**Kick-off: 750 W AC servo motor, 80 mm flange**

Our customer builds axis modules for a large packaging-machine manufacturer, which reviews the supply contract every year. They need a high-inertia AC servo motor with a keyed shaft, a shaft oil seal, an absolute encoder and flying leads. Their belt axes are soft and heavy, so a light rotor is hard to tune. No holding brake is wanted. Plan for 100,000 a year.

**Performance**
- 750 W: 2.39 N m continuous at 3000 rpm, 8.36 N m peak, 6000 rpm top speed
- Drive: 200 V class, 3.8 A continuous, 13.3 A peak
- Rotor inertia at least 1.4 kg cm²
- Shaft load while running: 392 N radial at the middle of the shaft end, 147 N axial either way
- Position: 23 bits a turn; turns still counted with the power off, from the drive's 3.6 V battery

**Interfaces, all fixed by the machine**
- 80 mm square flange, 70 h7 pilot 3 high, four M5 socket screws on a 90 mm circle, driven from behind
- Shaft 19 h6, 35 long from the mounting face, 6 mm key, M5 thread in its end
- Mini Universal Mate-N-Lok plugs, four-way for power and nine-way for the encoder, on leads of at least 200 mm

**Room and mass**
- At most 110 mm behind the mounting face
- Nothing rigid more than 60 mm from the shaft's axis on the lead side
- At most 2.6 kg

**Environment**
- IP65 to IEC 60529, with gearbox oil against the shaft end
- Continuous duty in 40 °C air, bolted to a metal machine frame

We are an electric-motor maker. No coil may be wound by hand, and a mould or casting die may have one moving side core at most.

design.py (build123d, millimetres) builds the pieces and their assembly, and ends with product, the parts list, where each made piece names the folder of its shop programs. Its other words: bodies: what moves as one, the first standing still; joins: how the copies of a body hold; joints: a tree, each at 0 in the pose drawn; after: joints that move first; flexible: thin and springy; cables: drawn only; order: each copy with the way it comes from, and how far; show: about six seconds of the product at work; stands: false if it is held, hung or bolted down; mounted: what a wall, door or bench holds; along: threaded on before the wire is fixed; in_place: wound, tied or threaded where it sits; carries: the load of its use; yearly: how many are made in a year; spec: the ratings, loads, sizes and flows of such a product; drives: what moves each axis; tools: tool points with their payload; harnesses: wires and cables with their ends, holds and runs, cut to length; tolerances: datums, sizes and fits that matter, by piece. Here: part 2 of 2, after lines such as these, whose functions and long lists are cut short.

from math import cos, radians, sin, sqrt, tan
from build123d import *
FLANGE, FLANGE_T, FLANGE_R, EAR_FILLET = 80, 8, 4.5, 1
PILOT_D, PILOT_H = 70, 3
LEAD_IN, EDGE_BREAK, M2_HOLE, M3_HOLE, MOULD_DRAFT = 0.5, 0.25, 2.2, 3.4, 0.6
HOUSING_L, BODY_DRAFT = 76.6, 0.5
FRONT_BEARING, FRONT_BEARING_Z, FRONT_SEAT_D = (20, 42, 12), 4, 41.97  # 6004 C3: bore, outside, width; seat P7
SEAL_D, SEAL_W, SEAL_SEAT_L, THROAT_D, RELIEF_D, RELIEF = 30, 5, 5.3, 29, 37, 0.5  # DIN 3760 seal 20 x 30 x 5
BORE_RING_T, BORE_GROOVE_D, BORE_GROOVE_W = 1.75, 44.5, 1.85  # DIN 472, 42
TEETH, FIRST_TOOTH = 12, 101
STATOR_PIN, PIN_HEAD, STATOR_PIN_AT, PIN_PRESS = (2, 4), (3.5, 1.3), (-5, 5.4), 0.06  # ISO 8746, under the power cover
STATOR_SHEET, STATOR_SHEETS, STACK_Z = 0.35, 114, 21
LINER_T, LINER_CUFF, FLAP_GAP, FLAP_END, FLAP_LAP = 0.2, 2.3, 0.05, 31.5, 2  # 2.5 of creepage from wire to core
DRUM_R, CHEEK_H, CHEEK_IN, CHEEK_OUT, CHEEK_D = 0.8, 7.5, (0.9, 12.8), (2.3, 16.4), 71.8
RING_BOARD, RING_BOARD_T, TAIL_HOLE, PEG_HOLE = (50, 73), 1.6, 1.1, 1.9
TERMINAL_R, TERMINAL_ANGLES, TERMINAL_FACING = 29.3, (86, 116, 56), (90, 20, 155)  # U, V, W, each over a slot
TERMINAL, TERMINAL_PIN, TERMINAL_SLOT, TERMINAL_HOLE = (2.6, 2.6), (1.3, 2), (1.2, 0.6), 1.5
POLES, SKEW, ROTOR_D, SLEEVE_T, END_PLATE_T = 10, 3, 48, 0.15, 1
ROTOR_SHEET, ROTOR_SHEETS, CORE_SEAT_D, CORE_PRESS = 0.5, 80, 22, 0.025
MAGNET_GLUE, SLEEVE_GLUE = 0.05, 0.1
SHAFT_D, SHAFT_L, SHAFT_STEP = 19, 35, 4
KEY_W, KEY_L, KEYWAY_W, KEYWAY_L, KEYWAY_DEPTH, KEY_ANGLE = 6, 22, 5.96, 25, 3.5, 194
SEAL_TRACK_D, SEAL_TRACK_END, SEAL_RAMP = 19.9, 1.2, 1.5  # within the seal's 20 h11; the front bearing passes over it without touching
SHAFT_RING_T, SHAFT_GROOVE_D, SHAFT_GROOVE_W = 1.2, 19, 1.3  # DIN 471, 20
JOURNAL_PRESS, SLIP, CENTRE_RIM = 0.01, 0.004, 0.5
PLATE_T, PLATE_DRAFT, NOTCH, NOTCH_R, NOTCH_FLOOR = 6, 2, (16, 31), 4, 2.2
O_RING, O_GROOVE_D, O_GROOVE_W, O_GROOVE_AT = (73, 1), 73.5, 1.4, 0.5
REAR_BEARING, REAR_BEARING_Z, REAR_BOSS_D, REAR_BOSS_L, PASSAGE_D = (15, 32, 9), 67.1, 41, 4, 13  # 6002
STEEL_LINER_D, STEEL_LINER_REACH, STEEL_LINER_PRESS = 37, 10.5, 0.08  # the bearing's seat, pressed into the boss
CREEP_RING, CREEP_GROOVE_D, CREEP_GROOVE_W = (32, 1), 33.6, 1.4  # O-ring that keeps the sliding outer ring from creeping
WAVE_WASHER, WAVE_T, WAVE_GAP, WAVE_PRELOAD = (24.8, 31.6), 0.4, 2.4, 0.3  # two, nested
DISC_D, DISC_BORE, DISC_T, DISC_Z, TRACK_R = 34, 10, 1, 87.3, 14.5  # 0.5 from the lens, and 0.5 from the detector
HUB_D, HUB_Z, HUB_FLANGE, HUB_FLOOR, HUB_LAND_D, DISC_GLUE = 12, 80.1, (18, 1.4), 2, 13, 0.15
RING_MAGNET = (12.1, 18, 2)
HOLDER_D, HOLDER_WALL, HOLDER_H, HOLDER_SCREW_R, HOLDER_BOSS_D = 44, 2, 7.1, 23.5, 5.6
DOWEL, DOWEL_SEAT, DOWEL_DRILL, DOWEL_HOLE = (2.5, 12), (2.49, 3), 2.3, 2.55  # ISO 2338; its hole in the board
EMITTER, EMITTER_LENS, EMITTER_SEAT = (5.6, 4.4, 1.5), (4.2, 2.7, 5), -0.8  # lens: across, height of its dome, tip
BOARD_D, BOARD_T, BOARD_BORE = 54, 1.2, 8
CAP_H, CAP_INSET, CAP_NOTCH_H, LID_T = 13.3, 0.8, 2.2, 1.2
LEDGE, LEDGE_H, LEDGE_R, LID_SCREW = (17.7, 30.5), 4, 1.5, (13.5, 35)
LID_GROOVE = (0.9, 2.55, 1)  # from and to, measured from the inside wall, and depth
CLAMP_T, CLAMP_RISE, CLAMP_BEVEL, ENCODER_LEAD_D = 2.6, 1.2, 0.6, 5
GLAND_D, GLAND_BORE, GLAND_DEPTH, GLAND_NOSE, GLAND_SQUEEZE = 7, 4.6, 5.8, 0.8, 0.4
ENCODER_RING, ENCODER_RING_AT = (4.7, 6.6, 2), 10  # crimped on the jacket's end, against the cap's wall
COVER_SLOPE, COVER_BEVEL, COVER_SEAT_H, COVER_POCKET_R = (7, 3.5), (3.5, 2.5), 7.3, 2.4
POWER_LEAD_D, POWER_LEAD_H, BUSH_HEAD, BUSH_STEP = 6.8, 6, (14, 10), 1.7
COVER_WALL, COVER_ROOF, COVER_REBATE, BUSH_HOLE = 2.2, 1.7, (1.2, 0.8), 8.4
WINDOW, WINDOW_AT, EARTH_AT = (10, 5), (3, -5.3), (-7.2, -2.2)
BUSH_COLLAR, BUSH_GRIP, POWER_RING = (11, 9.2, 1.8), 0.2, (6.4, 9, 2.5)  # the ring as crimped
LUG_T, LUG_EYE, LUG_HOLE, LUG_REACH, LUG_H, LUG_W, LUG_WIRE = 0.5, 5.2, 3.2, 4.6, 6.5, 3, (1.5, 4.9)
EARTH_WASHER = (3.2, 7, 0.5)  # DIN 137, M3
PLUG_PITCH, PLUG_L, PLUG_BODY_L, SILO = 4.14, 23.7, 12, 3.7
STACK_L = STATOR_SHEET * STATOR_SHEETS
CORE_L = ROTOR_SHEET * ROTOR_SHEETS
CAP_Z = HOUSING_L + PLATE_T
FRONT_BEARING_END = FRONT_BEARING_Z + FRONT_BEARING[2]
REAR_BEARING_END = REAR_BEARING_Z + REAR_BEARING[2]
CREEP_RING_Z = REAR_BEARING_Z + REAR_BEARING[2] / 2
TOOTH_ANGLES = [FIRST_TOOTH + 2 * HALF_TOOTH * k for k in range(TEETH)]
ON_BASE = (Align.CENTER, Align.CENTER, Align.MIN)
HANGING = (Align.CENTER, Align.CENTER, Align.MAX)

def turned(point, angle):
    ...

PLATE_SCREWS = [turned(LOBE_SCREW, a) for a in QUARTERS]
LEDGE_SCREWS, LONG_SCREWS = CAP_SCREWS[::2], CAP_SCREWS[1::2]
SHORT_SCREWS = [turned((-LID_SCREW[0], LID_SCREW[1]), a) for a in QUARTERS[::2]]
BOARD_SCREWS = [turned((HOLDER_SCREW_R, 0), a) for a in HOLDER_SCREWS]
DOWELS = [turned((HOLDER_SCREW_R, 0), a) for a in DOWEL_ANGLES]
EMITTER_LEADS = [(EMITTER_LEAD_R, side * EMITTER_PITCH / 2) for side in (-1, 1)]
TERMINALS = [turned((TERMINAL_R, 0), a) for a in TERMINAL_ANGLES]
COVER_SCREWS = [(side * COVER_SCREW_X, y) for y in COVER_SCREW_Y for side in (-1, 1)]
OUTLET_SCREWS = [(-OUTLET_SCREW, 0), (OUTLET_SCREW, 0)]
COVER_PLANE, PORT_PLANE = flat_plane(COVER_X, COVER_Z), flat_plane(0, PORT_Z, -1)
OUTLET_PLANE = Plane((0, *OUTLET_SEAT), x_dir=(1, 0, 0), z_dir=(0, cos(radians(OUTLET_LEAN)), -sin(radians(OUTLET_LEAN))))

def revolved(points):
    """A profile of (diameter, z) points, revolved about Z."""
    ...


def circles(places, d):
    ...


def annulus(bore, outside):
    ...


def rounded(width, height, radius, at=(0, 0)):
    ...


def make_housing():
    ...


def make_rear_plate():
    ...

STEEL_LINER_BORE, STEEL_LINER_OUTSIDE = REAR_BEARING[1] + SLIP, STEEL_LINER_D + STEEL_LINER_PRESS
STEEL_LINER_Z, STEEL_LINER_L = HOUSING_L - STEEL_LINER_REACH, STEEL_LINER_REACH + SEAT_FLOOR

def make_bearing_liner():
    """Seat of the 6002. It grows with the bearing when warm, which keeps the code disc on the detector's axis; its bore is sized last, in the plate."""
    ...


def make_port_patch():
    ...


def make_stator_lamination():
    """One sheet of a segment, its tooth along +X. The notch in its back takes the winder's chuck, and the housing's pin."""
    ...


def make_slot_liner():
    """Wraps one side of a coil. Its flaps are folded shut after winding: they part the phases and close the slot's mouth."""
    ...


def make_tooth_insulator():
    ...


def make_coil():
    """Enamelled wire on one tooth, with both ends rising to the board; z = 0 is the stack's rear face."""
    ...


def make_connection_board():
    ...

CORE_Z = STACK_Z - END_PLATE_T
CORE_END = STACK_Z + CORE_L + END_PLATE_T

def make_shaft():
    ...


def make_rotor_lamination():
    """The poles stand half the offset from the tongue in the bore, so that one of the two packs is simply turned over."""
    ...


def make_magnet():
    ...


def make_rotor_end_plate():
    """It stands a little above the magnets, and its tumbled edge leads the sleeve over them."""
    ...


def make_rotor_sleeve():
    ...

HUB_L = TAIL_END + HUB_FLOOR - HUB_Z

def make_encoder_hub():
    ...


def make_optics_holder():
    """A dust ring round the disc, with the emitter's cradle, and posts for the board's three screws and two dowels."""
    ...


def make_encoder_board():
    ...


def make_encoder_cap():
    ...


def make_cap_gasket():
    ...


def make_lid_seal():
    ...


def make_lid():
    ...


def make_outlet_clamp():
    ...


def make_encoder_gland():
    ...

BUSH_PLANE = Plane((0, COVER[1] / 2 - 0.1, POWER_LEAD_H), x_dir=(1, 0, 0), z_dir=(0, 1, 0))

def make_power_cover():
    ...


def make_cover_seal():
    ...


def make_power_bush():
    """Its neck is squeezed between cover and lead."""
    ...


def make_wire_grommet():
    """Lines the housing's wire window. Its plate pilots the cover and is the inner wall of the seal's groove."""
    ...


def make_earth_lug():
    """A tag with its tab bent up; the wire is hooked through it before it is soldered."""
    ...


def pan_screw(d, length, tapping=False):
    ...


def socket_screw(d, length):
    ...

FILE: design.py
def bearing_rings(bore, outside, width):
    """The inner ring, and the outer ring with its balls and seals as one."""
    section = outside - bore
    split, rim, ball = bore + 0.32 * section, outside - 0.2 * section, 0.28 * section
    with BuildPart() as inner:
        extrude(annulus(bore, split), width)
        chamfer(inner.edges().filter_by(GeomType.CIRCLE).group_by(SortBy.RADIUS)[0], LEAD_IN)
        with Locations((0, 0, width / 2)):
            Torus((bore + outside) / 4, ball / 2 + 0.02, mode=Mode.SUBTRACT)
    with BuildPart() as outer:
        extrude(annulus(rim, outside), width)
        chamfer(outer.edges().filter_by(GeomType.CIRCLE).group_by(SortBy.RADIUS)[-1], LEAD_IN)
        extrude(Plane.XY.offset(0.3) * annulus(split + 0.1, rim), width - 0.6)
        with Locations((0, 0, width / 2)):
            Torus((bore + outside) / 4, ball / 2)
    return inner.part, outer.part


def retaining_ring(seat_d, back, lug, thickness):
    """A ring of tapered section that lies on seat_d; back and lug are negative if it reaches inward."""
    with BuildPart() as ring:
        with BuildSketch():
            free_r, shift = seat_d / 2 + 0.75 * back, -0.25 * back
            for radius, x, mode in zip(*zip(*sorted([(seat_d / 2, 0), (free_r, shift)], reverse=True)), (Mode.ADD, Mode.SUBTRACT)):
                with Locations((x, 0)):
                    Circle(radius, mode=mode)
            eyes = [turned((seat_d / 2 + 0.55 * lug, 0), side * 14) for side in (-1, 1)]
            Polygon((0, 0), turned((seat_d, 0), -14), turned((seat_d, 0), 14), align=None, mode=Mode.SUBTRACT)
            add(circles(eyes, abs(lug)))
            add(circles(eyes, abs(lug) / 2), mode=Mode.SUBTRACT)
        extrude(amount=thickness)
    return ring.part


def make_wave_washer():
    # The pair's 180 N keep the rotor forward against the rated 147 N of thrust.
    swing = (WAVE_GAP + WAVE_PRELOAD) / 2 - WAVE_T
    rims = [Edge.make_spline([(*turned((d / 2, 0), a), swing * cos(radians(3 * a))) for a in range(0, 360, 15)], periodic=True) for d in WAVE_WASHER]
    with BuildPart() as washer:
        add(Solid.extrude(Face.make_surface_from_curves(*rims), (0, 0, WAVE_T)))
    return washer.part


def make_oil_seal():
    """It is pressed in back first: the open side faces outward, toward the oil of the driven machine."""
    lip, case = SEAL_TRACK_D - 0.4, SEAL_D + 0.2
    return revolved([(lip + 1, 0), (SEAL_D - 0.4, 0), (case, 0.6), (case, SEAL_W - 0.6), (SEAL_D - 0.4, SEAL_W), (SEAL_D - 2.6, SEAL_W), (SEAL_D - 2.6, 1.4),
                     (lip + 4, 1.4), (lip + 4, SEAL_W - 0.6), (lip + 1.4, SEAL_W - 0.6), (lip, SEAL_W - 1.4), (lip + 1.6, 1.4)])


def o_ring(mean_d, cord):
    with BuildPart() as ring:
        Torus(mean_d / 2, cord / 2)
    return ring.part


def plain_ring(bore, outside, length):
    with BuildPart() as ring:
        extrude(annulus(bore, outside), length)
    return ring.part


def make_key():
    with BuildPart() as key:
        Box(KEY_W, KEY_W, KEY_L, align=(Align.MIN, Align.CENTER, Align.MIN))
        chamfer(key.edges().filter_by(Axis.Z), 0.3)
    return key.part


def make_stator_pin():
    (d, length), (head, height) = STATOR_PIN, PIN_HEAD
    with BuildPart() as pin:
        Cylinder((d + PIN_PRESS) / 2, length, align=HANGING)
        chamfer(pin.edges().group_by(Axis.Z)[0], 0.3)
        Cylinder(head / 2, height, align=ON_BASE)
        fillet(pin.edges().group_by(Axis.Z)[-1], 0.9 * height)
    return pin.part


def make_dowel():
    with BuildPart() as dowel:
        Cylinder(DOWEL[0] / 2, DOWEL[1], align=ON_BASE)
        chamfer(dowel.edges().filter_by(GeomType.CIRCLE), EDGE_BREAK)
    return dowel.part


def make_phase_terminal():
    """A slotted post: the wire is laid in along X and soldered from above."""
    with BuildPart() as terminal:
        Cylinder(TERMINAL[0] / 2, TERMINAL[1], align=ON_BASE)
        Cylinder(TERMINAL_PIN[0] / 2, TERMINAL_PIN[1], align=HANGING)
        chamfer(terminal.edges().group_by(Axis.Z)[0], 0.3)
        with Locations((0, 0, TERMINAL_SLOT[1])):
            Box(TERMINAL[0] + 1, TERMINAL_SLOT[0], TERMINAL[1], align=ON_BASE, mode=Mode.SUBTRACT)
    return terminal.part


def make_emitter():
    """A side-looking infrared diode under a lens that makes its light parallel, with its leads bent toward the board."""
    lens_d, dome, tip = EMITTER_LENS
    with BuildPart() as emitter:
        with BuildSketch(Plane.XZ):
            with Locations((0, tip - dome)):
                Ellipse(lens_d / 2, dome)
                Rectangle(lens_d, tip, align=Align.MIN, mode=Mode.INTERSECT)
            Rectangle(lens_d / 2, tip - dome, align=Align.MIN)
        revolve(axis=Axis.Z)
        Box(*EMITTER, align=ON_BASE)
        with Locations(*[(x - TRACK_R + 0.25, y, 0.5) for x, y in EMITTER_LEADS]):
            Box(2, 0.5, 0.5, align=(Align.MAX, Align.CENTER, Align.MIN))
            Box(0.5, 0.5, HOLDER_H + BOARD_T - EMITTER_SEAT + 0.4, align=(Align.MAX, Align.CENTER, Align.MIN))
    return emitter.part


def plug_housing(rows):
    side = rows * PLUG_PITCH + 1.5
    latch = [(-1, 12.5), (1.6, 12.5), (2.2, 9), (3.3, 9), (2.8, 14), (2.8, 20), (1.8, 21.5), (0.5, 20), (0.5, 18.8), (1.7, 18.8), (1.7, 14.2), (-1, 14.2)]
    with BuildPart() as plug:
        extrude(rounded(side, side, 0.5), PLUG_BODY_L)
        with BuildSketch():
            with GridLocations(PLUG_PITCH, PLUG_PITCH, rows, rows):
                RectangleRounded(SILO, SILO, 0.6)
        extrude(amount=PLUG_L)
        chamfer(plug.edges().group_by(Axis.Z)[-1], 0.25)
        with BuildSketch(Plane.YZ):
            Polygon(*[(side / 2 + y, z) for y, z in latch], align=None)
        extrude(amount=1.8, both=True)
        with GridLocations(PLUG_PITCH, PLUG_PITCH, rows, rows):  # wire entries, and the room round each pin
            Box(3.2, 3.2, 4, align=ON_BASE, mode=Mode.SUBTRACT)
            add(revolved([(1.3, 14), (2.7, 14), (2.7, PLUG_L), (0, PLUG_L), (0, PLUG_L - 1.5), (1.3, PLUG_L - 2.5)]), mode=Mode.SUBTRACT)
    return plug.part


# ---------------------------------------------------------------- places

MOTOR = Location(Plane((0, 0, FLANGE / 2), x_dir=(0, 0, -1), z_dir=(-1, 0, 0)))
ROTOR = MOTOR * Rot(0, 0, KEY_ANGLE)
ON_COVER, ON_PORT = MOTOR * Location(COVER_PLANE), MOTOR * Location(PORT_PLANE)
ON_OUTLET = MOTOR * Pos(0, 0, CAP_Z) * Location(OUTLET_PLANE)
ON_BUSH = ON_COVER * Location(BUSH_PLANE)
POWER_PLUG = Location(Plane((65.4, 65.5, 35), x_dir=(-0.94, -0.07, 0.34), z_dir=(-0.07, 0.94, 0)))
ENCODER_PLUG = Location(Plane((114, 6, 25), x_dir=(-0.85, -0.52, 0), z_dir=(-0.52, 0.85, 0)))
STACK_END = STACK_Z + STACK_L
RING_BOARD_Z, BOARD_Z, LID_Z = STACK_END + CHEEK_H, CAP_Z + HOLDER_H, CAP_Z + CAP_H
ON_TERMINALS = [MOTOR * Location((*at, RING_BOARD_Z + RING_BOARD_T), angle) for at, angle in zip(TERMINALS, TERMINAL_FACING)]
ON_LUG = ON_COVER * Location(EARTH_AT, -90)
ON_ENCODER_RING = ON_OUTLET * Pos(0, 0, -ENCODER_RING_AT - ENCODER_RING[2])
ON_POWER_RING = ON_BUSH * Pos(0, 0, -COVER_WALL - BUSH_COLLAR[2] - POWER_RING[2])


def fixed(z, angle=0, at=(0, 0)):
    return MOTOR * Location((*at, z), angle)


def turning(z, angle=0):
    return ROTOR * Location((0, 0, z), angle)


if __name__ == "__main__":
    stator_lamination, rotor_lamination, magnet, end_plate = make_stator_lamination(), make_rotor_lamination(), make_magnet(), make_rotor_end_plate()
    liner, insulator, coil, terminal, dowel = make_slot_liner(), make_tooth_insulator(), make_coil(), make_phase_terminal(), make_dowel()
    front_inner, front_outer = bearing_rings(*FRONT_BEARING)
    rear_inner, rear_outer = bearing_rings(*REAR_BEARING)
    plate_screw, board_screw, m3_screw, long_screw = socket_screw(4, 12), pan_screw(2, 12), pan_screw(3, 8), pan_screw(3, 18)
    cover_screw, short_screw, clamp_screw = pan_screw(2, 10), pan_screw(2.9, 9.5, tapping=True), pan_screw(2, 8, tapping=True)
    assembly = Compound(children=[
        fixed(0) * make_housing(),  # Housing-1
        ON_PORT * make_port_patch(),  # Port patch-1
        fixed(SEAL_W - PILOT_H) * Rot(180, 0, 0) * make_oil_seal(),  # Oil seal-1
        fixed(FRONT_BEARING_Z) * front_outer,  # Front bearing outer-1
        fixed(FRONT_BEARING_END) * retaining_ring(BORE_GROOVE_D, -4.1, -5.5, BORE_RING_T),  # Bore ring-1
        *[fixed(STACK_Z + k * STATOR_SHEET, a) * stator_lamination for a in TOOTH_ANGLES for k in range(STATOR_SHEETS)],  # Stator lamination
        *[fixed(z, a) * Rot(flip, 0, 0) * liner for z, flip in ((STACK_Z - LINER_CUFF, 0), (STACK_END + LINER_CUFF, 180)) for a in TOOTH_ANGLES],  # Slot liner
        *[fixed(z, a) * Rot(flip, 0, 0) * insulator for z, flip in ((STACK_END, 0), (STACK_Z, 180)) for a in TOOTH_ANGLES],  # Tooth insulator
        *[fixed(STACK_END, a) * coil for a in TOOTH_ANGLES],  # Coil
        fixed(RING_BOARD_Z) * make_connection_board(),  # Connection board-1
        *[place * terminal for place in ON_TERMINALS],  # Phase terminal
        turning(0) * make_shaft(),  # Shaft-1
        turning(-SHAFT_L) * Pos(SHAFT_D / 2 - KEYWAY_DEPTH, 0) * make_key(),  # Key-1
        turning(FRONT_BEARING_Z) * front_inner,  # Front bearing inner-1
        turning(FRONT_BEARING_Z - SHAFT_RING_T) * retaining_ring(SHAFT_GROOVE_D, 2.6, 3.6, SHAFT_RING_T),  # Shaft ring-1
        *[turning(z) * end_plate for z in (CORE_Z, CORE_END - END_PLATE_T)],  # Rotor end plate
        *[turning(STACK_Z + CORE_L / 2) * Rot(flip, 0, 0) * Pos(0, 0, k * ROTOR_SHEET) * rotor_lamination
          for flip in (180, 0) for k in range(ROTOR_SHEETS // 2)],  # Rotor lamination
        *[turning(STACK_Z + MAGNET_GLUE + row * CORE_L / 2, (row - 0.5) * SKEW + k * 360 / POLES) * magnet for row in (0, 1) for k in range(POLES)],  # Magnet
        turning(CORE_Z) * make_rotor_sleeve(),  # Rotor sleeve-1
        turning(REAR_BEARING_Z) * rear_inner,  # Rear bearing inner-1
        fixed(REAR_BEARING_Z) * rear_outer,  # Rear bearing outer-1
        *[fixed(REAR_BEARING_END + WAVE_GAP / 2 - k * WAVE_T) * make_wave_washer() for k in (0, 1)],  # Wave washer
        fixed(HOUSING_L) * make_rear_plate(),  # Rear plate-1
        fixed(STEEL_LINER_Z) * make_bearing_liner(),  # Bearing liner-1
        fixed(HOUSING_L - O_GROOVE_AT - O_GROOVE_W / 2) * o_ring(O_GROOVE_D + O_RING[1], O_RING[1]),  # Spigot O-ring-1
        fixed(CREEP_RING_Z) * o_ring((CREEP_RING[0] + CREEP_GROOVE_D) / 2, CREEP_RING[1]),  # Bearing O-ring-1
        *[fixed(CAP_Z - DOWEL_SEAT[1], at=p) * dowel for p in DOWELS],  # Dowel
        *[fixed(HOUSING_L + NOTCH_FLOOR, at=p) * plate_screw for p in PLATE_SCREWS],  # Plate screw
        fixed(CAP_Z) * make_optics_holder(),  # Optics holder-1
        fixed(CAP_Z + EMITTER_SEAT, at=(TRACK_R, 0)) * make_emitter(),  # Emitter-1
        turning(HUB_Z) * make_encoder_hub(),  # Encoder hub-1
        turning(DISC_Z - HUB_FLANGE[1] - RING_MAGNET[2]) * plain_ring(*RING_MAGNET),  # Counter magnet-1
        turning(DISC_Z) * plain_ring(DISC_BORE, DISC_D, DISC_T),  # Code disc-1
        turning(HUB_Z + HUB_L) * m3_screw,  # Hub screw-1
        fixed(BOARD_Z) * make_encoder_board(),  # Encoder board-1
        *[fixed(BOARD_Z + BOARD_T, at=p) * board_screw for p in BOARD_SCREWS],  # Board screw
        fixed(CAP_Z) * make_cap_gasket(),  # Cap gasket-1
        fixed(CAP_Z) * make_encoder_cap(),  # Encoder cap-1
        *[fixed(CAP_Z + LEDGE_H, at=p) * m3_screw for p in LEDGE_SCREWS],  # Cap screw
        fixed(LID_Z - LID_GROOVE[2]) * make_lid_seal(),  # Lid seal-1
        fixed(LID_Z) * make_lid(),  # Lid-1
        *[fixed(LID_Z + LID_T, at=p) * long_screw for p in LONG_SCREWS],  # Long lid screw
        *[fixed(LID_Z + LID_T, at=p) * short_screw for p in SHORT_SCREWS],  # Short lid screw
        ON_OUTLET * Pos(0, 0, -GLAND_DEPTH) * make_encoder_gland(),  # Encoder gland-1
        ON_OUTLET * make_outlet_clamp(),  # Outlet clamp-1
        ON_ENCODER_RING * plain_ring(*ENCODER_RING),  # Encoder lead ring-1
        *[ON_OUTLET * Pos(*p, CLAMP_T) * clamp_screw for p in OUTLET_SCREWS],  # Clamp screw
        ON_COVER * Pos(*STATOR_PIN_AT) * make_stator_pin(),  # Stator pin-1
        ON_COVER * make_wire_grommet(),  # Wire grommet-1
        ON_LUG * make_earth_lug(),  # Earth lug-1
        ON_COVER * Pos(*EARTH_AT, LUG_T) * plain_ring(*EARTH_WASHER),  # Earth washer-1
        ON_COVER * Pos(*EARTH_AT, LUG_T + EARTH_WASHER[2]) * pan_screw(3, 4),  # Earth screw-1
        ON_COVER * make_cover_seal(),  # Cover seal-1
        ON_COVER * make_power_cover(),  # Power cover-1
        ON_BUSH * make_power_bush(),  # Power bush-1
        ON_POWER_RING * plain_ring(*POWER_RING),  # Power lead ring-1
        *[ON_COVER * Pos(*p, COVER_SEAT_H) * cover_screw for p in COVER_SCREWS],  # Cover screw
        POWER_PLUG * plug_housing(2),  # Power plug-1
        ENCODER_PLUG * plug_housing(3),  # Encoder plug-1
    ])


# ---------------------------------------------------------------- product

def point(place, *xyz):
    return [round(v, 2) for v in (place * Pos(*xyz)).position]


def way(place, *xyz):
    return [round(v, 5) for v in ((place * Pos(*xyz)).position - place.position).normalized()]


def copies(name, count, first=1):
    return [f"{name}-{k}" for k in range(first, first + count)]


def made(name, material, finish, **more):
    return {name: {"folder": name.lower().replace(" ", "_"), "material": material, "finish": finish, **more}}


def put(names, side, travel):
    return {"put": [names] if isinstance(names, str) else names, "from": side, "travel": travel}


def stacked(sheets, side):
    return [{"put": sheets[:1]}, *[put(sheet, side, 5) for sheet in sheets[1:]]]


def plug_end(name, place, rows):
    grid = [((k % rows - (rows - 1) / 2) * PLUG_PITCH, ((rows - 1) / 2 - k // rows) * PLUG_PITCH) for k in range(rows * rows)]
    return {"on": name, "drawn": name, "by": f"Mini-Fit {rows}x{rows}", "at": point(place, 0, 0, 0), "out": way(place, 0, 0, -1), "row": way(place, 1, 0, 0),
            "pins": {str(k): point(place, *p, 0) for k, p in enumerate(grid, 1)}, "fitted_in_place": True}


FRONT, REAR = [1, 0, 0], [-1, 0, 0]
OFF_COVER, OFF_OUTLET = way(ON_COVER, 0, 0, 1), way(ON_OUTLET, 0, 0, 1)
SEGMENTS = [copies("Stator lamination", STATOR_SHEETS, 1 + k * STATOR_SHEETS) for k in range(TEETH)]
PACKS = [copies("Rotor lamination", ROTOR_SHEETS // 2, 1 + k * ROTOR_SHEETS // 2) for k in (0, 1)]
COILS, LINERS, INSULATORS, MAGNETS = copies("Coil", TEETH), copies("Slot liner", 2 * TEETH), copies("Tooth insulator", 2 * TEETH), copies("Magnet", 2 * POLES)
LOCKED_SCREWS = [("Hub screw", 1, "Shaft-1"), ("Plate screw", 4, "Housing-1"), ("Cover screw", 4, "Housing-1"), ("Board screw", 3, "Rear plate-1"),
                 ("Cap screw", 2, "Rear plate-1"), ("Long lid screw", 2, "Rear plate-1")]
RATED_AMPS = 3.8
POWER_CORES = [("U", "red", RATED_AMPS), ("V", "white", RATED_AMPS), ("W", "black", RATED_AMPS), ("PE", "green-yellow", 0)]
# In the order of the board's socket: net, pin of the plug, colour, amps. Three twisted pairs, and the drain wire of their screen
ENCODER_CORES = [("+5V", 7, "white", 0.12), ("GND", 8, "black", 0.12), ("PS_A", 4, "blue", 0.03), ("PS_B", 5, "violet", 0.03),
                 ("BAT", 1, "red", 0.002), ("BAT_RETURN", 2, "pink", 0.002), ("SCREEN", 3, "grey", 0)]

product = {
    "name": "750 W AC servo motor",
    "yearly": 100000,
    "pieces": {
        **made("Housing", "aluminium A380", "aluminium"),
        **made("Rear plate", "aluminium A380", "aluminium"),
        **made("Bearing liner", "structural steel S355", "steel"),
        **made("Port patch", "PET", "white plastic"),
        **made("Stator lamination", "electrical steel M270-35A", "steel"),
        **made("Slot liner", "PEN", "#e8e2cc plastic"),  # film of thermal class 155
        **made("Tooth insulator", "PPS-GF40", "#d9cfb0 plastic"),
        **made("Coil", "copper", "copper", flexible=True),  # enamelled wire, pliant as it is wound and rigid once varnished
        **made("Connection board", "FR4", "green"),
        **made("Shaft", "steel C45", "steel"),
        **made("Rotor lamination", "electrical steel M400-50A", "steel"),
        **made("Rotor end plate", "stainless steel 304", "stainless steel"),
        **made("Rotor sleeve", "stainless steel 304", "stainless steel"),
        **made("Encoder hub", "aluminium 6061-T6", "aluminium"),
        **made("Optics holder", "PBT-GF30 V0", "black plastic"),
        **made("Encoder board", "FR4", "green"),
        **made("Encoder cap", "PBT-GF30 V0", "#202228 plastic"),
        **made("Cap gasket", "foam", "black rubber"),  # closed-cell EPDM sponge
        **made("Lid seal", "rubber NBR", "black rubber"),
        **made("Lid", "steel DC01", "black paint"),
        **made("Outlet clamp", "PBT-GF30 V0", "#202228 plastic"),
        **made("Encoder gland", "rubber NBR", "black rubber"),
        **made("Power cover", "PBT-GF30 V0", "#26272c plastic"),
        **made("Cover seal", "rubber NBR", "black rubber"),
        **made("Power bush", "rubber NBR", "black rubber"),
        **made("Wire grommet", "PBT-GF30 V0", "black plastic"),
        **made("Earth lug", "brass C260", "tin"),
        "Magnet": {"bought": "NdFeB N50SH loaf magnet 12 x 19.9 x 3.5", "material": "neodymium magnet", "finish": "nickel", "grams": 5.7},
        "Counter magnet": {"bought": "bonded NdFeB ring magnet 18 x 12.1 x 2, two poles across", "material": "neodymium magnet", "finish": "black paint", "grams": 1.7},
        "Front bearing outer": {"bought": "BEARING 6004"},
        "Front bearing inner": {"bought": "BEARING 6004"},
        "Rear bearing outer": {"bought": "BEARING 6002"},
        "Rear bearing inner": {"bought": "BEARING 6002"},
        "Bore ring": {"bought": "DIN 472 circlip 42 x 1.75", "material": "spring steel", "finish": "blackened steel", "grams": 5.4, "flexible": True},
        "Shaft ring": {"bought": "DIN 471 circlip 20 x 1.2", "material": "spring steel", "finish": "blackened steel", "grams": 1.3, "flexible": True},
        "Wave washer": {"bought": "bearing preload wave washer 24.8 x 31.6 x 0.4, 3.1 free, 90 N at 2", "material": "spring steel", "finish": "blackened steel",
                        "grams": 0.9, "flexible": True},
        "Oil seal": {"bought": "DIN 3760 shaft seal 20 x 30 x 5", "material": "rubber NBR", "finish": "black rubber", "grams": 3.5},
        "Spigot O-ring": {"bought": "ORING 73x1", "material": "rubber NBR"},
        "Bearing O-ring": {"bought": "ORING 32x1", "material": "rubber NBR"},
        "Key": {"bought": "DIN 6885 B parallel key 6 x 6 x 22", "material": "steel C45", "finish": "steel", "grams": 6.2},
        "Code disc": {"bought": "chromium on glass nonius code disc 34 x 10 x 1, 1024/1023/992 lines", "material": "glass", "finish": "clear", "grams": 2.1},
        "Emitter": {"bought": "point-source infrared LED with collimating lens, 850 nm, 1.5 V 50 mA", "material": "epoxy", "finish": "clear", "grams": 0.2},
        "Plate screw": {"bought": "ISO4762 M4x12", "finish": "blackened steel"},
        "Hub screw": {"bought": "ISO7045 M3x8"},
        "Board screw": {"bought": "ISO7045 M2x12"},
        "Cap screw": {"bought": "ISO7045 M3x8", "finish": "blackened steel"},
        "Long lid screw": {"bought": "ISO7045 M3x18", "finish": "zinc steel"},
        "Short lid screw": {"bought": "TAPPING 2.9x9.5", "finish": "zinc steel"},
        "Clamp screw": {"bought": "TAPPING 2x8", "finish": "blackened steel"},
        "Cover screw": {"bought": "ISO7045 M2x10", "finish": "blackened steel"},
        "Stator pin": {"bought": "round-head grooved pin 2 x 4, ISO 8746", "material": "steel", "finish": "zinc steel", "grams": 0.17},
        "Dowel": {"bought": "ISO2338 2.5x12"},
        "Phase terminal": {"bought": "slotted solder terminal 2.6 x 2.6, 15 A", "material": "brass", "finish": "tin", "grams": 0.09},
        "Power lead ring": {"bought": "crimp ring for 6.8 cable, 2.5 long", "material": "copper", "finish": "tin", "grams": 0.7},
        "Encoder lead ring": {"bought": "crimp ring for 5 cable, 2 long", "material": "copper", "finish": "tin", "grams": 0.3},
        "Earth washer": {"bought": "DIN137 M3"},
        "Earth screw": {"bought": "ISO7045 M3x4"},
        "Power plug": {"bought": "Mini Universal Mate-N-Lok plug, 4 pins, 600 V 9 A", "material": "PA6", "finish": "#eeeee4 plastic", "grams": 2.5},

        "Encoder plug": {"bought": "Mini Universal Mate-N-Lok plug, 9 ways with 7 pins", "material": "PA6", "finish": "#eeeee4 plastic", "grams": 4.5},
    },
    "bodies": {
        "frame": ["Housing-1"],
        "rotor": ["Shaft-1", "Key-1", "Front bearing inner-1", "Rear bearing inner-1", "Shaft ring-1", *copies("Rotor end plate", 2), *PACKS[0], *PACKS[1], *MAGNETS,
                  "Rotor sleeve-1", "Encoder hub-1", "Counter magnet-1", "Code disc-1", "Hub screw-1"],
    },
    "joins": [
        ["Port patch-1", "Housing-1", "glue"],
        ["Oil seal-1", "Housing-1", "press"],
        ["Front bearing outer-1", "Housing-1", "press"],  # with retaining compound, which holds the ring when heat eases the fit
        *[[sheets[STATOR_SHEETS // 2], "Housing-1", "glue"] for sheets in SEGMENTS],  # a bonded shrink fit: the hot housing cures epoxy on the segments' backs
        *[[a, b, "glue"] for stack in (*SEGMENTS, *PACKS) for a, b in zip(stack[1:], stack)],  # bonding varnish
        # Impregnating resin
        *[[liner, SEGMENTS[k % TEETH][0], "glue"] for k, liner in enumerate(LINERS)],
        *[[insulator, SEGMENTS[k % TEETH][-1 if k < TEETH else 0], "glue"] for k, insulator in enumerate(INSULATORS)],
        *[[COILS[k % TEETH], part, "glue"] for k, part in enumerate(LINERS + INSULATORS)],
        *[["Connection board-1", insulator, "glue"] for insulator in INSULATORS[:TEETH]],
        *[[part, "Connection board-1", "solder"] for part in COILS + copies("Phase terminal", 3)],
        *[[part, "Shaft-1", "press"]
          for part in ("Key-1", "Front bearing inner-1", "Rear bearing inner-1", "Encoder hub-1", *copies("Rotor end plate", 2), *PACKS[0], *PACKS[1])],
        *[[magnet, part, "glue"] for k, magnet in enumerate(MAGNETS) for part in (f"Rotor end plate-{k // POLES + 1}", "Rotor sleeve-1")],
        *[["Rotor sleeve-1", plate, "glue"] for plate in copies("Rotor end plate", 2)],
        ["Bearing liner-1", "Rear plate-1", "press"],  # its bore is honed after pressing, and greased
        *[[dowel, "Rear plate-1", "press"] for dowel in copies("Dowel", 2)],
        ["Power bush-1", "Power cover-1", "press"],
        ["Wire grommet-1", "Housing-1", "glue"],  # silicone sealant
        ["Stator pin-1", "Housing-1", "press"],
        # Medium thread-locker; it also seals the cover's four tapped holes, which go through the housing's wall
        *[[screw, into, "glue"] for name, count, into in LOCKED_SCREWS for screw in copies(name, count)],
        ["Code disc-1", "Encoder hub-1", "glue"],  # elastic, cured by light through the glass
        ["Counter magnet-1", "Encoder hub-1", "glue"],
        ["Emitter-1", "Optics holder-1", "glue"],
        ["Emitter-1", "Encoder board-1", "solder"],
    ],
    "joints": [{"name": "shaft", "type": "hinge", "on": "frame", "moves": "rotor", "at": point(MOTOR, 0, 0, FRONT_BEARING_Z + FRONT_BEARING[2] / 2), "axis": FRONT}],
    # With the magnets at 100 C, 168 turns a phase link 0.067 Wb: 2.6 N m in the gap at 3.8 A and 9.0 at 13.3 A, less 0.1 of drag.
    "drives": [{"joint": "shaft", "by": ["Coil-1", "Magnet-18"], "rated": 2.39, "peak": 8.36, "speed": 6000 * 6, "brake": False}],
    "tools": [{"on": "Shaft-1", "at": point(MOTOR, 0, 0, -SHAFT_L / 2), "payload_kg": 40}],
    # Supply, from a servo drive outside the product, which also has the overload protection and the safe torque-off:
    #   U, V, W: 136 V, 3.8 A rated, 13.3 A peak; power lead, pins 1 to 3, to the connection board's terminals; 0.89 ohm a phase. Pin 4: earth, to the housing's lug.
    #   5 V, 0.12 A: encoder lead, pins 7 and 8, to the encoder board: detector, emitter, interpolator, line driver, and a 3 V regulator for controller and Hall sensors.
    #   3.6 V battery, 30 microamps at rest: pins 1 and 2; it feeds only the 3 V rail, on which the Hall sensors count turns.
    #   RS-485 data: pins 4 and 5. Screen: pin 3, to the rear plate through a board screw.
    "harnesses": [
        # The cover stands turned aside on its lead while the earth is made; the phases are soldered through the housing's open end.
        {"name": "Power lead", "after": "Earth screw-1",
         "ends": {**{net: {"on": f"Phase terminal-{k}", "by": "solder", "at": point(place, TERMINAL[0] / 2, 0, TERMINAL_SLOT[1] + TERMINAL_SLOT[0] / 2),
                           "out": way(place, 1, 0, 0)} for k, (net, place) in enumerate(zip("UVW", ON_TERMINALS), 1)},
                  "PE": {"on": "Earth lug-1", "by": "solder", "at": point(ON_LUG, LUG_T - LUG_REACH, 0, LUG_WIRE[1]), "out": way(ON_LUG, 1, -0.3, 0)},
                  "root": {"on": "Power lead ring-1", "drawn": "Power lead ring-1", "by": "strip", "at": point(ON_POWER_RING, 0, 0, 0), "along": way(ON_BUSH, 0, 0, -1)},
                  "mouth": {"by": "strip", "at": [69.5, 41, 35], "along": [-0.14, 1, 0]},
                  "plug": plug_end("Power plug-1", POWER_PLUG, 2)},
         "holds": {"bush": {"by": "Power bush-1", "at": point(ON_BUSH, 0, 0, 0), "along": way(ON_BUSH, 0, 0, 1), "after": "@cover"},
                   "sleeve": {"at": [71.7, 18, 35], "along": [-0.05, 1, 0]}},
         "runs": [*[["root", length, point(ON_COVER, WINDOW_AT[0] + x, WINDOW_AT[1], -1), net]
                    for net, length, x in (("U", 21, 0), ("V", 29, -2.2), ("W", 33, 2.2))],
                  ["root", 22, point(ON_COVER, 0, -2, 7), point(ON_COVER, -4, -5.5, 6.5), point(ON_COVER, -8.2, -2, 5.5), "PE"],
                  ["root", 6.5, "bush", 179.7, [-36.1, -51, 39], [-8, -56.7, 39], [22, -56, 38], [51, -44, 35], [68, -20, 35], "sleeve"],
                  {"via": ["sleeve", 23.1, "mouth"], "cover": "shrink"},
                  ["mouth", 25, "plug"]],
         "wires": [[net, *ends, f"0.75 mm2 PTFE {colour}", amps] for k, (net, colour, amps) in enumerate(POWER_CORES, 1)
                   for ends in ((f"{net}.1", f"root.{k}"), (f"mouth.{k}", f"plug.{k}"))],
         "cables": [{"kind": "4x0.75 PTFE 600 V cable", "d": POWER_LEAD_D, "from": "root", "to": "mouth",
                     "cores": [[net, str(k), str(k), colour, amps] for k, (net, colour, amps) in enumerate(POWER_CORES, 1)]}]},
        # It is threaded from the inside until its ring meets the cap's wall; there the jacket ends. At both ends the screen's drain wire goes on in a grey sleeve
        {"name": "Encoder lead", "after": "Encoder lead ring-1",
         "ends": {"board": {"board": "Encoder board-1", "ref": "J1"},
                  "root": {"on": "Encoder lead ring-1", "drawn": "Encoder lead ring-1", "by": "strip", "at": point(ON_ENCODER_RING, 0, 0, 0), "along": way(ON_OUTLET, 0, 0, -1)},
                  "mouth": {"by": "strip", "at": [117, -9.5, 25], "along": [0.3, 0.95, 0]},
                  "plug": plug_end("Encoder plug-1", ENCODER_PLUG, 3)},
         "holds": {"gland": {"by": "Encoder gland-1", "at": point(ON_OUTLET, 0, 0, -2), "along": OFF_OUTLET},
                   "sleeve": {"at": [99.5, -33.3, 25], "along": [0.75, 0.66, 0]}},
         "runs": [["board", 19.5, "root"],
                  ["root", 10, "gland", 203.1, [-80.1, -54.5, 40], [-62.1, -61, 40], [-22, -63.5, 38], [19, -63.5, 33], [64, -55, 25], "sleeve"],
                  {"via": ["sleeve", 30, [110.5, -21.3, 25], "mouth"], "cover": "shrink"},
                  ["mouth", 16.6, "plug"]],
         "wires": [[net, *ends, f"AWG26 {colour}", amps] for k, (net, pin, colour, amps) in enumerate(ENCODER_CORES, 1)
                   for ends in ((f"board.{k}", f"root.{k}"), (f"mouth.{k}", f"plug.{pin}"))],
         "cables": [{"kind": "3x2x0.14 screened twisted-pair cable with drain wire", "d": ENCODER_LEAD_D, "from": "root", "to": "mouth",
                     "cores": [[net, str(k), str(k), colour, amps] for k, (net, pin, colour, amps) in enumerate(ENCODER_CORES, 1)]}]},
    ],
    "order": [
        {"put": ["Housing-1"]},
        put("Stator pin-1", OFF_COVER, 10),
        # The dies stack and bond the sheets of each segment and pack
        *[{"group": f"segment {k + 1}", "steps": [
            *stacked(sheets, REAR),
            put(INSULATORS[k], REAR, 10),
            put(INSULATORS[TEETH + k], FRONT, 10),
            put(LINERS[k::TEETH], REAR, 55),
            {"put": [COILS[k]], "in_place": "wound"}]} for k, sheets in enumerate(SEGMENTS)],
        {"group": "ring", "steps": [{"put": ["Connection board-1"]}, put(copies("Phase terminal", 3), REAR, 5)]},
        # Closed round a mandrel, soldered and impregnated
        {"group": "stator", "steps": [{"put": ["@segment 1"]}, *[put(f"@segment {k + 1}", REAR, 65) for k in range(1, TEETH)], put("@ring", REAR, 10)]},
        put("@stator", REAR, 70),  # it drops into the bare housing at 170 C, a notch sliding along the pin
        put(["Front bearing outer-1", "Front bearing inner-1"], REAR, 80),  # through the stator, once the housing is cold
        put("Bore ring-1", REAR, 70),
        put("Wire grommet-1", OFF_COVER, 10),
        put("Cover seal-1", OFF_COVER, 10),
        put("Earth lug-1", OFF_COVER, 10),
        put("Earth washer-1", OFF_COVER, 10),
        put("Earth screw-1", OFF_COVER, 15),
        put("Power lead ring-1", OFF_COVER, 15),
        {"group": "cover", "steps": [{"put": ["Power cover-1"]}, put("Power bush-1", way(ON_BUSH, 0, 0, 1), 10)]},
        put("@cover", OFF_COVER, 20),
        put(copies("Cover screw", 4), OFF_COVER, 20),
        {"group": "front pack", "steps": stacked(PACKS[0], FRONT)},
        {"group": "rear pack", "steps": stacked(PACKS[1], REAR)},
        {"group": "rotor", "steps": [
            {"put": ["Shaft-1"]},
            *[put(part, REAR, 70) for part in ("Rotor end plate-1", "@front pack", MAGNETS[:POLES], "@rear pack", MAGNETS[POLES:], "Rotor end plate-2", "Rotor sleeve-1")],
            put(["Rear bearing inner-1", "Rear bearing outer-1"], REAR, 25)]},
        put("@rotor", REAR, 120),  # on a guide, with a sleeve behind the front inner ring
        put("Shaft ring-1", FRONT, 45),
        put("Oil seal-1", FRONT, 45),
        {"group": "plate", "steps": [
            {"put": ["Rear plate-1"]},
            put("Bearing liner-1", FRONT, 10),
            put(copies("Dowel", 2), REAR, 10),
            *[put(part, FRONT, 15) for part in ("Spigot O-ring-1", *copies("Wave washer", 2), "Bearing O-ring-1")]]},
        put("@plate", REAR, 30),
        put(copies("Plate screw", 4), REAR, 20),
        put("Optics holder-1", REAR, 15),
        put("Emitter-1", REAR, 15),
        {"group": "hub", "steps": [{"put": ["Encoder hub-1"]}, put("Counter magnet-1", FRONT, 10)]},
        put("@hub", REAR, 20),  # gripped by its bare flange, at any angle, with the shaft's other end on an anvil
        put("Hub screw-1", REAR, 15),
        put("Code disc-1", REAR, 10),  # its tracks are centred within 0.003 under a camera while the shaft turns in its own bearings; then the glue is cured
        put("Encoder board-1", REAR, 15),
        put(copies("Board screw", 3), REAR, 20),  # then current from U to V aligns the rotor, and the controller stores that angle as the commutation zero
        put("Cap gasket-1", REAR, 20),
        put("Encoder cap-1", REAR, 20),
        put(copies("Cap screw", 2), REAR, 25),
        put("Encoder gland-1", OFF_OUTLET, 10),
        put("Outlet clamp-1", OFF_OUTLET, 10),
        put("Encoder lead ring-1", way(ON_OUTLET, 0, 0, -1), 20),
        put(copies("Clamp screw", 2), OFF_OUTLET, 12),
        put("Lid seal-1", REAR, 10),
        put("Lid-1", REAR, 10),
        put(copies("Long lid screw", 2) + copies("Short lid screw", 2), REAR, 25),
        put("Port patch-1", way(ON_PORT, 0, 0, 1), 5),
        put("Key-1", way(ROTOR, 1, 0, 0), 10),
        put("Power plug-1", way(POWER_PLUG, 0, 0, 1), 20),
        put("Encoder plug-1", way(ENCODER_PLUG, 0, 0, 1), 20),
    ],
    "show": [{"move": {"shaft": 90}, "seconds": 0.8}, {"move": {"shaft": 180}, "seconds": 0.8}, {"move": {"shaft": -90}, "seconds": 1.2},
             {"move": {"shaft": 1440}, "seconds": 3.2, "steady": True}],
    "carries": [{"on": ["Shaft-1"], "newtons": 392}, {"on": ["Shaft-1"], "newtons": 147, "way": REAR}],
    "tolerances": {
        "Bearing liner": {"features": [*({"at": [STEEL_LINER_BORE / 2, 0, land * STEEL_LINER_L], "size": [-SLIP, SLIP], "ra": 0.4} for land in (0.25, 0.75)),
                                       {"at": [STEEL_LINER_OUTSIDE / 2, 0, STEEL_LINER_L / 2], "size": "h6"}]},
        "Rear plate": {"features": [{"at": [STEEL_LINER_D / 2, 0, 0], "size": "H6"}]},
    },
    "stands": False,
    "mounted": ["Housing-1"],  # by its flange, through which most of the 86 W of losses leave
    "spec": {"grams": 2370, "volts": 200, "watts": 750, "ip": 65, "mates": [["Housing-1", "PCD 90"], ["Shaft-1", "M5"]],
             "loads": [{"joint": "shaft", "newton_metres": 8.36}]},
}
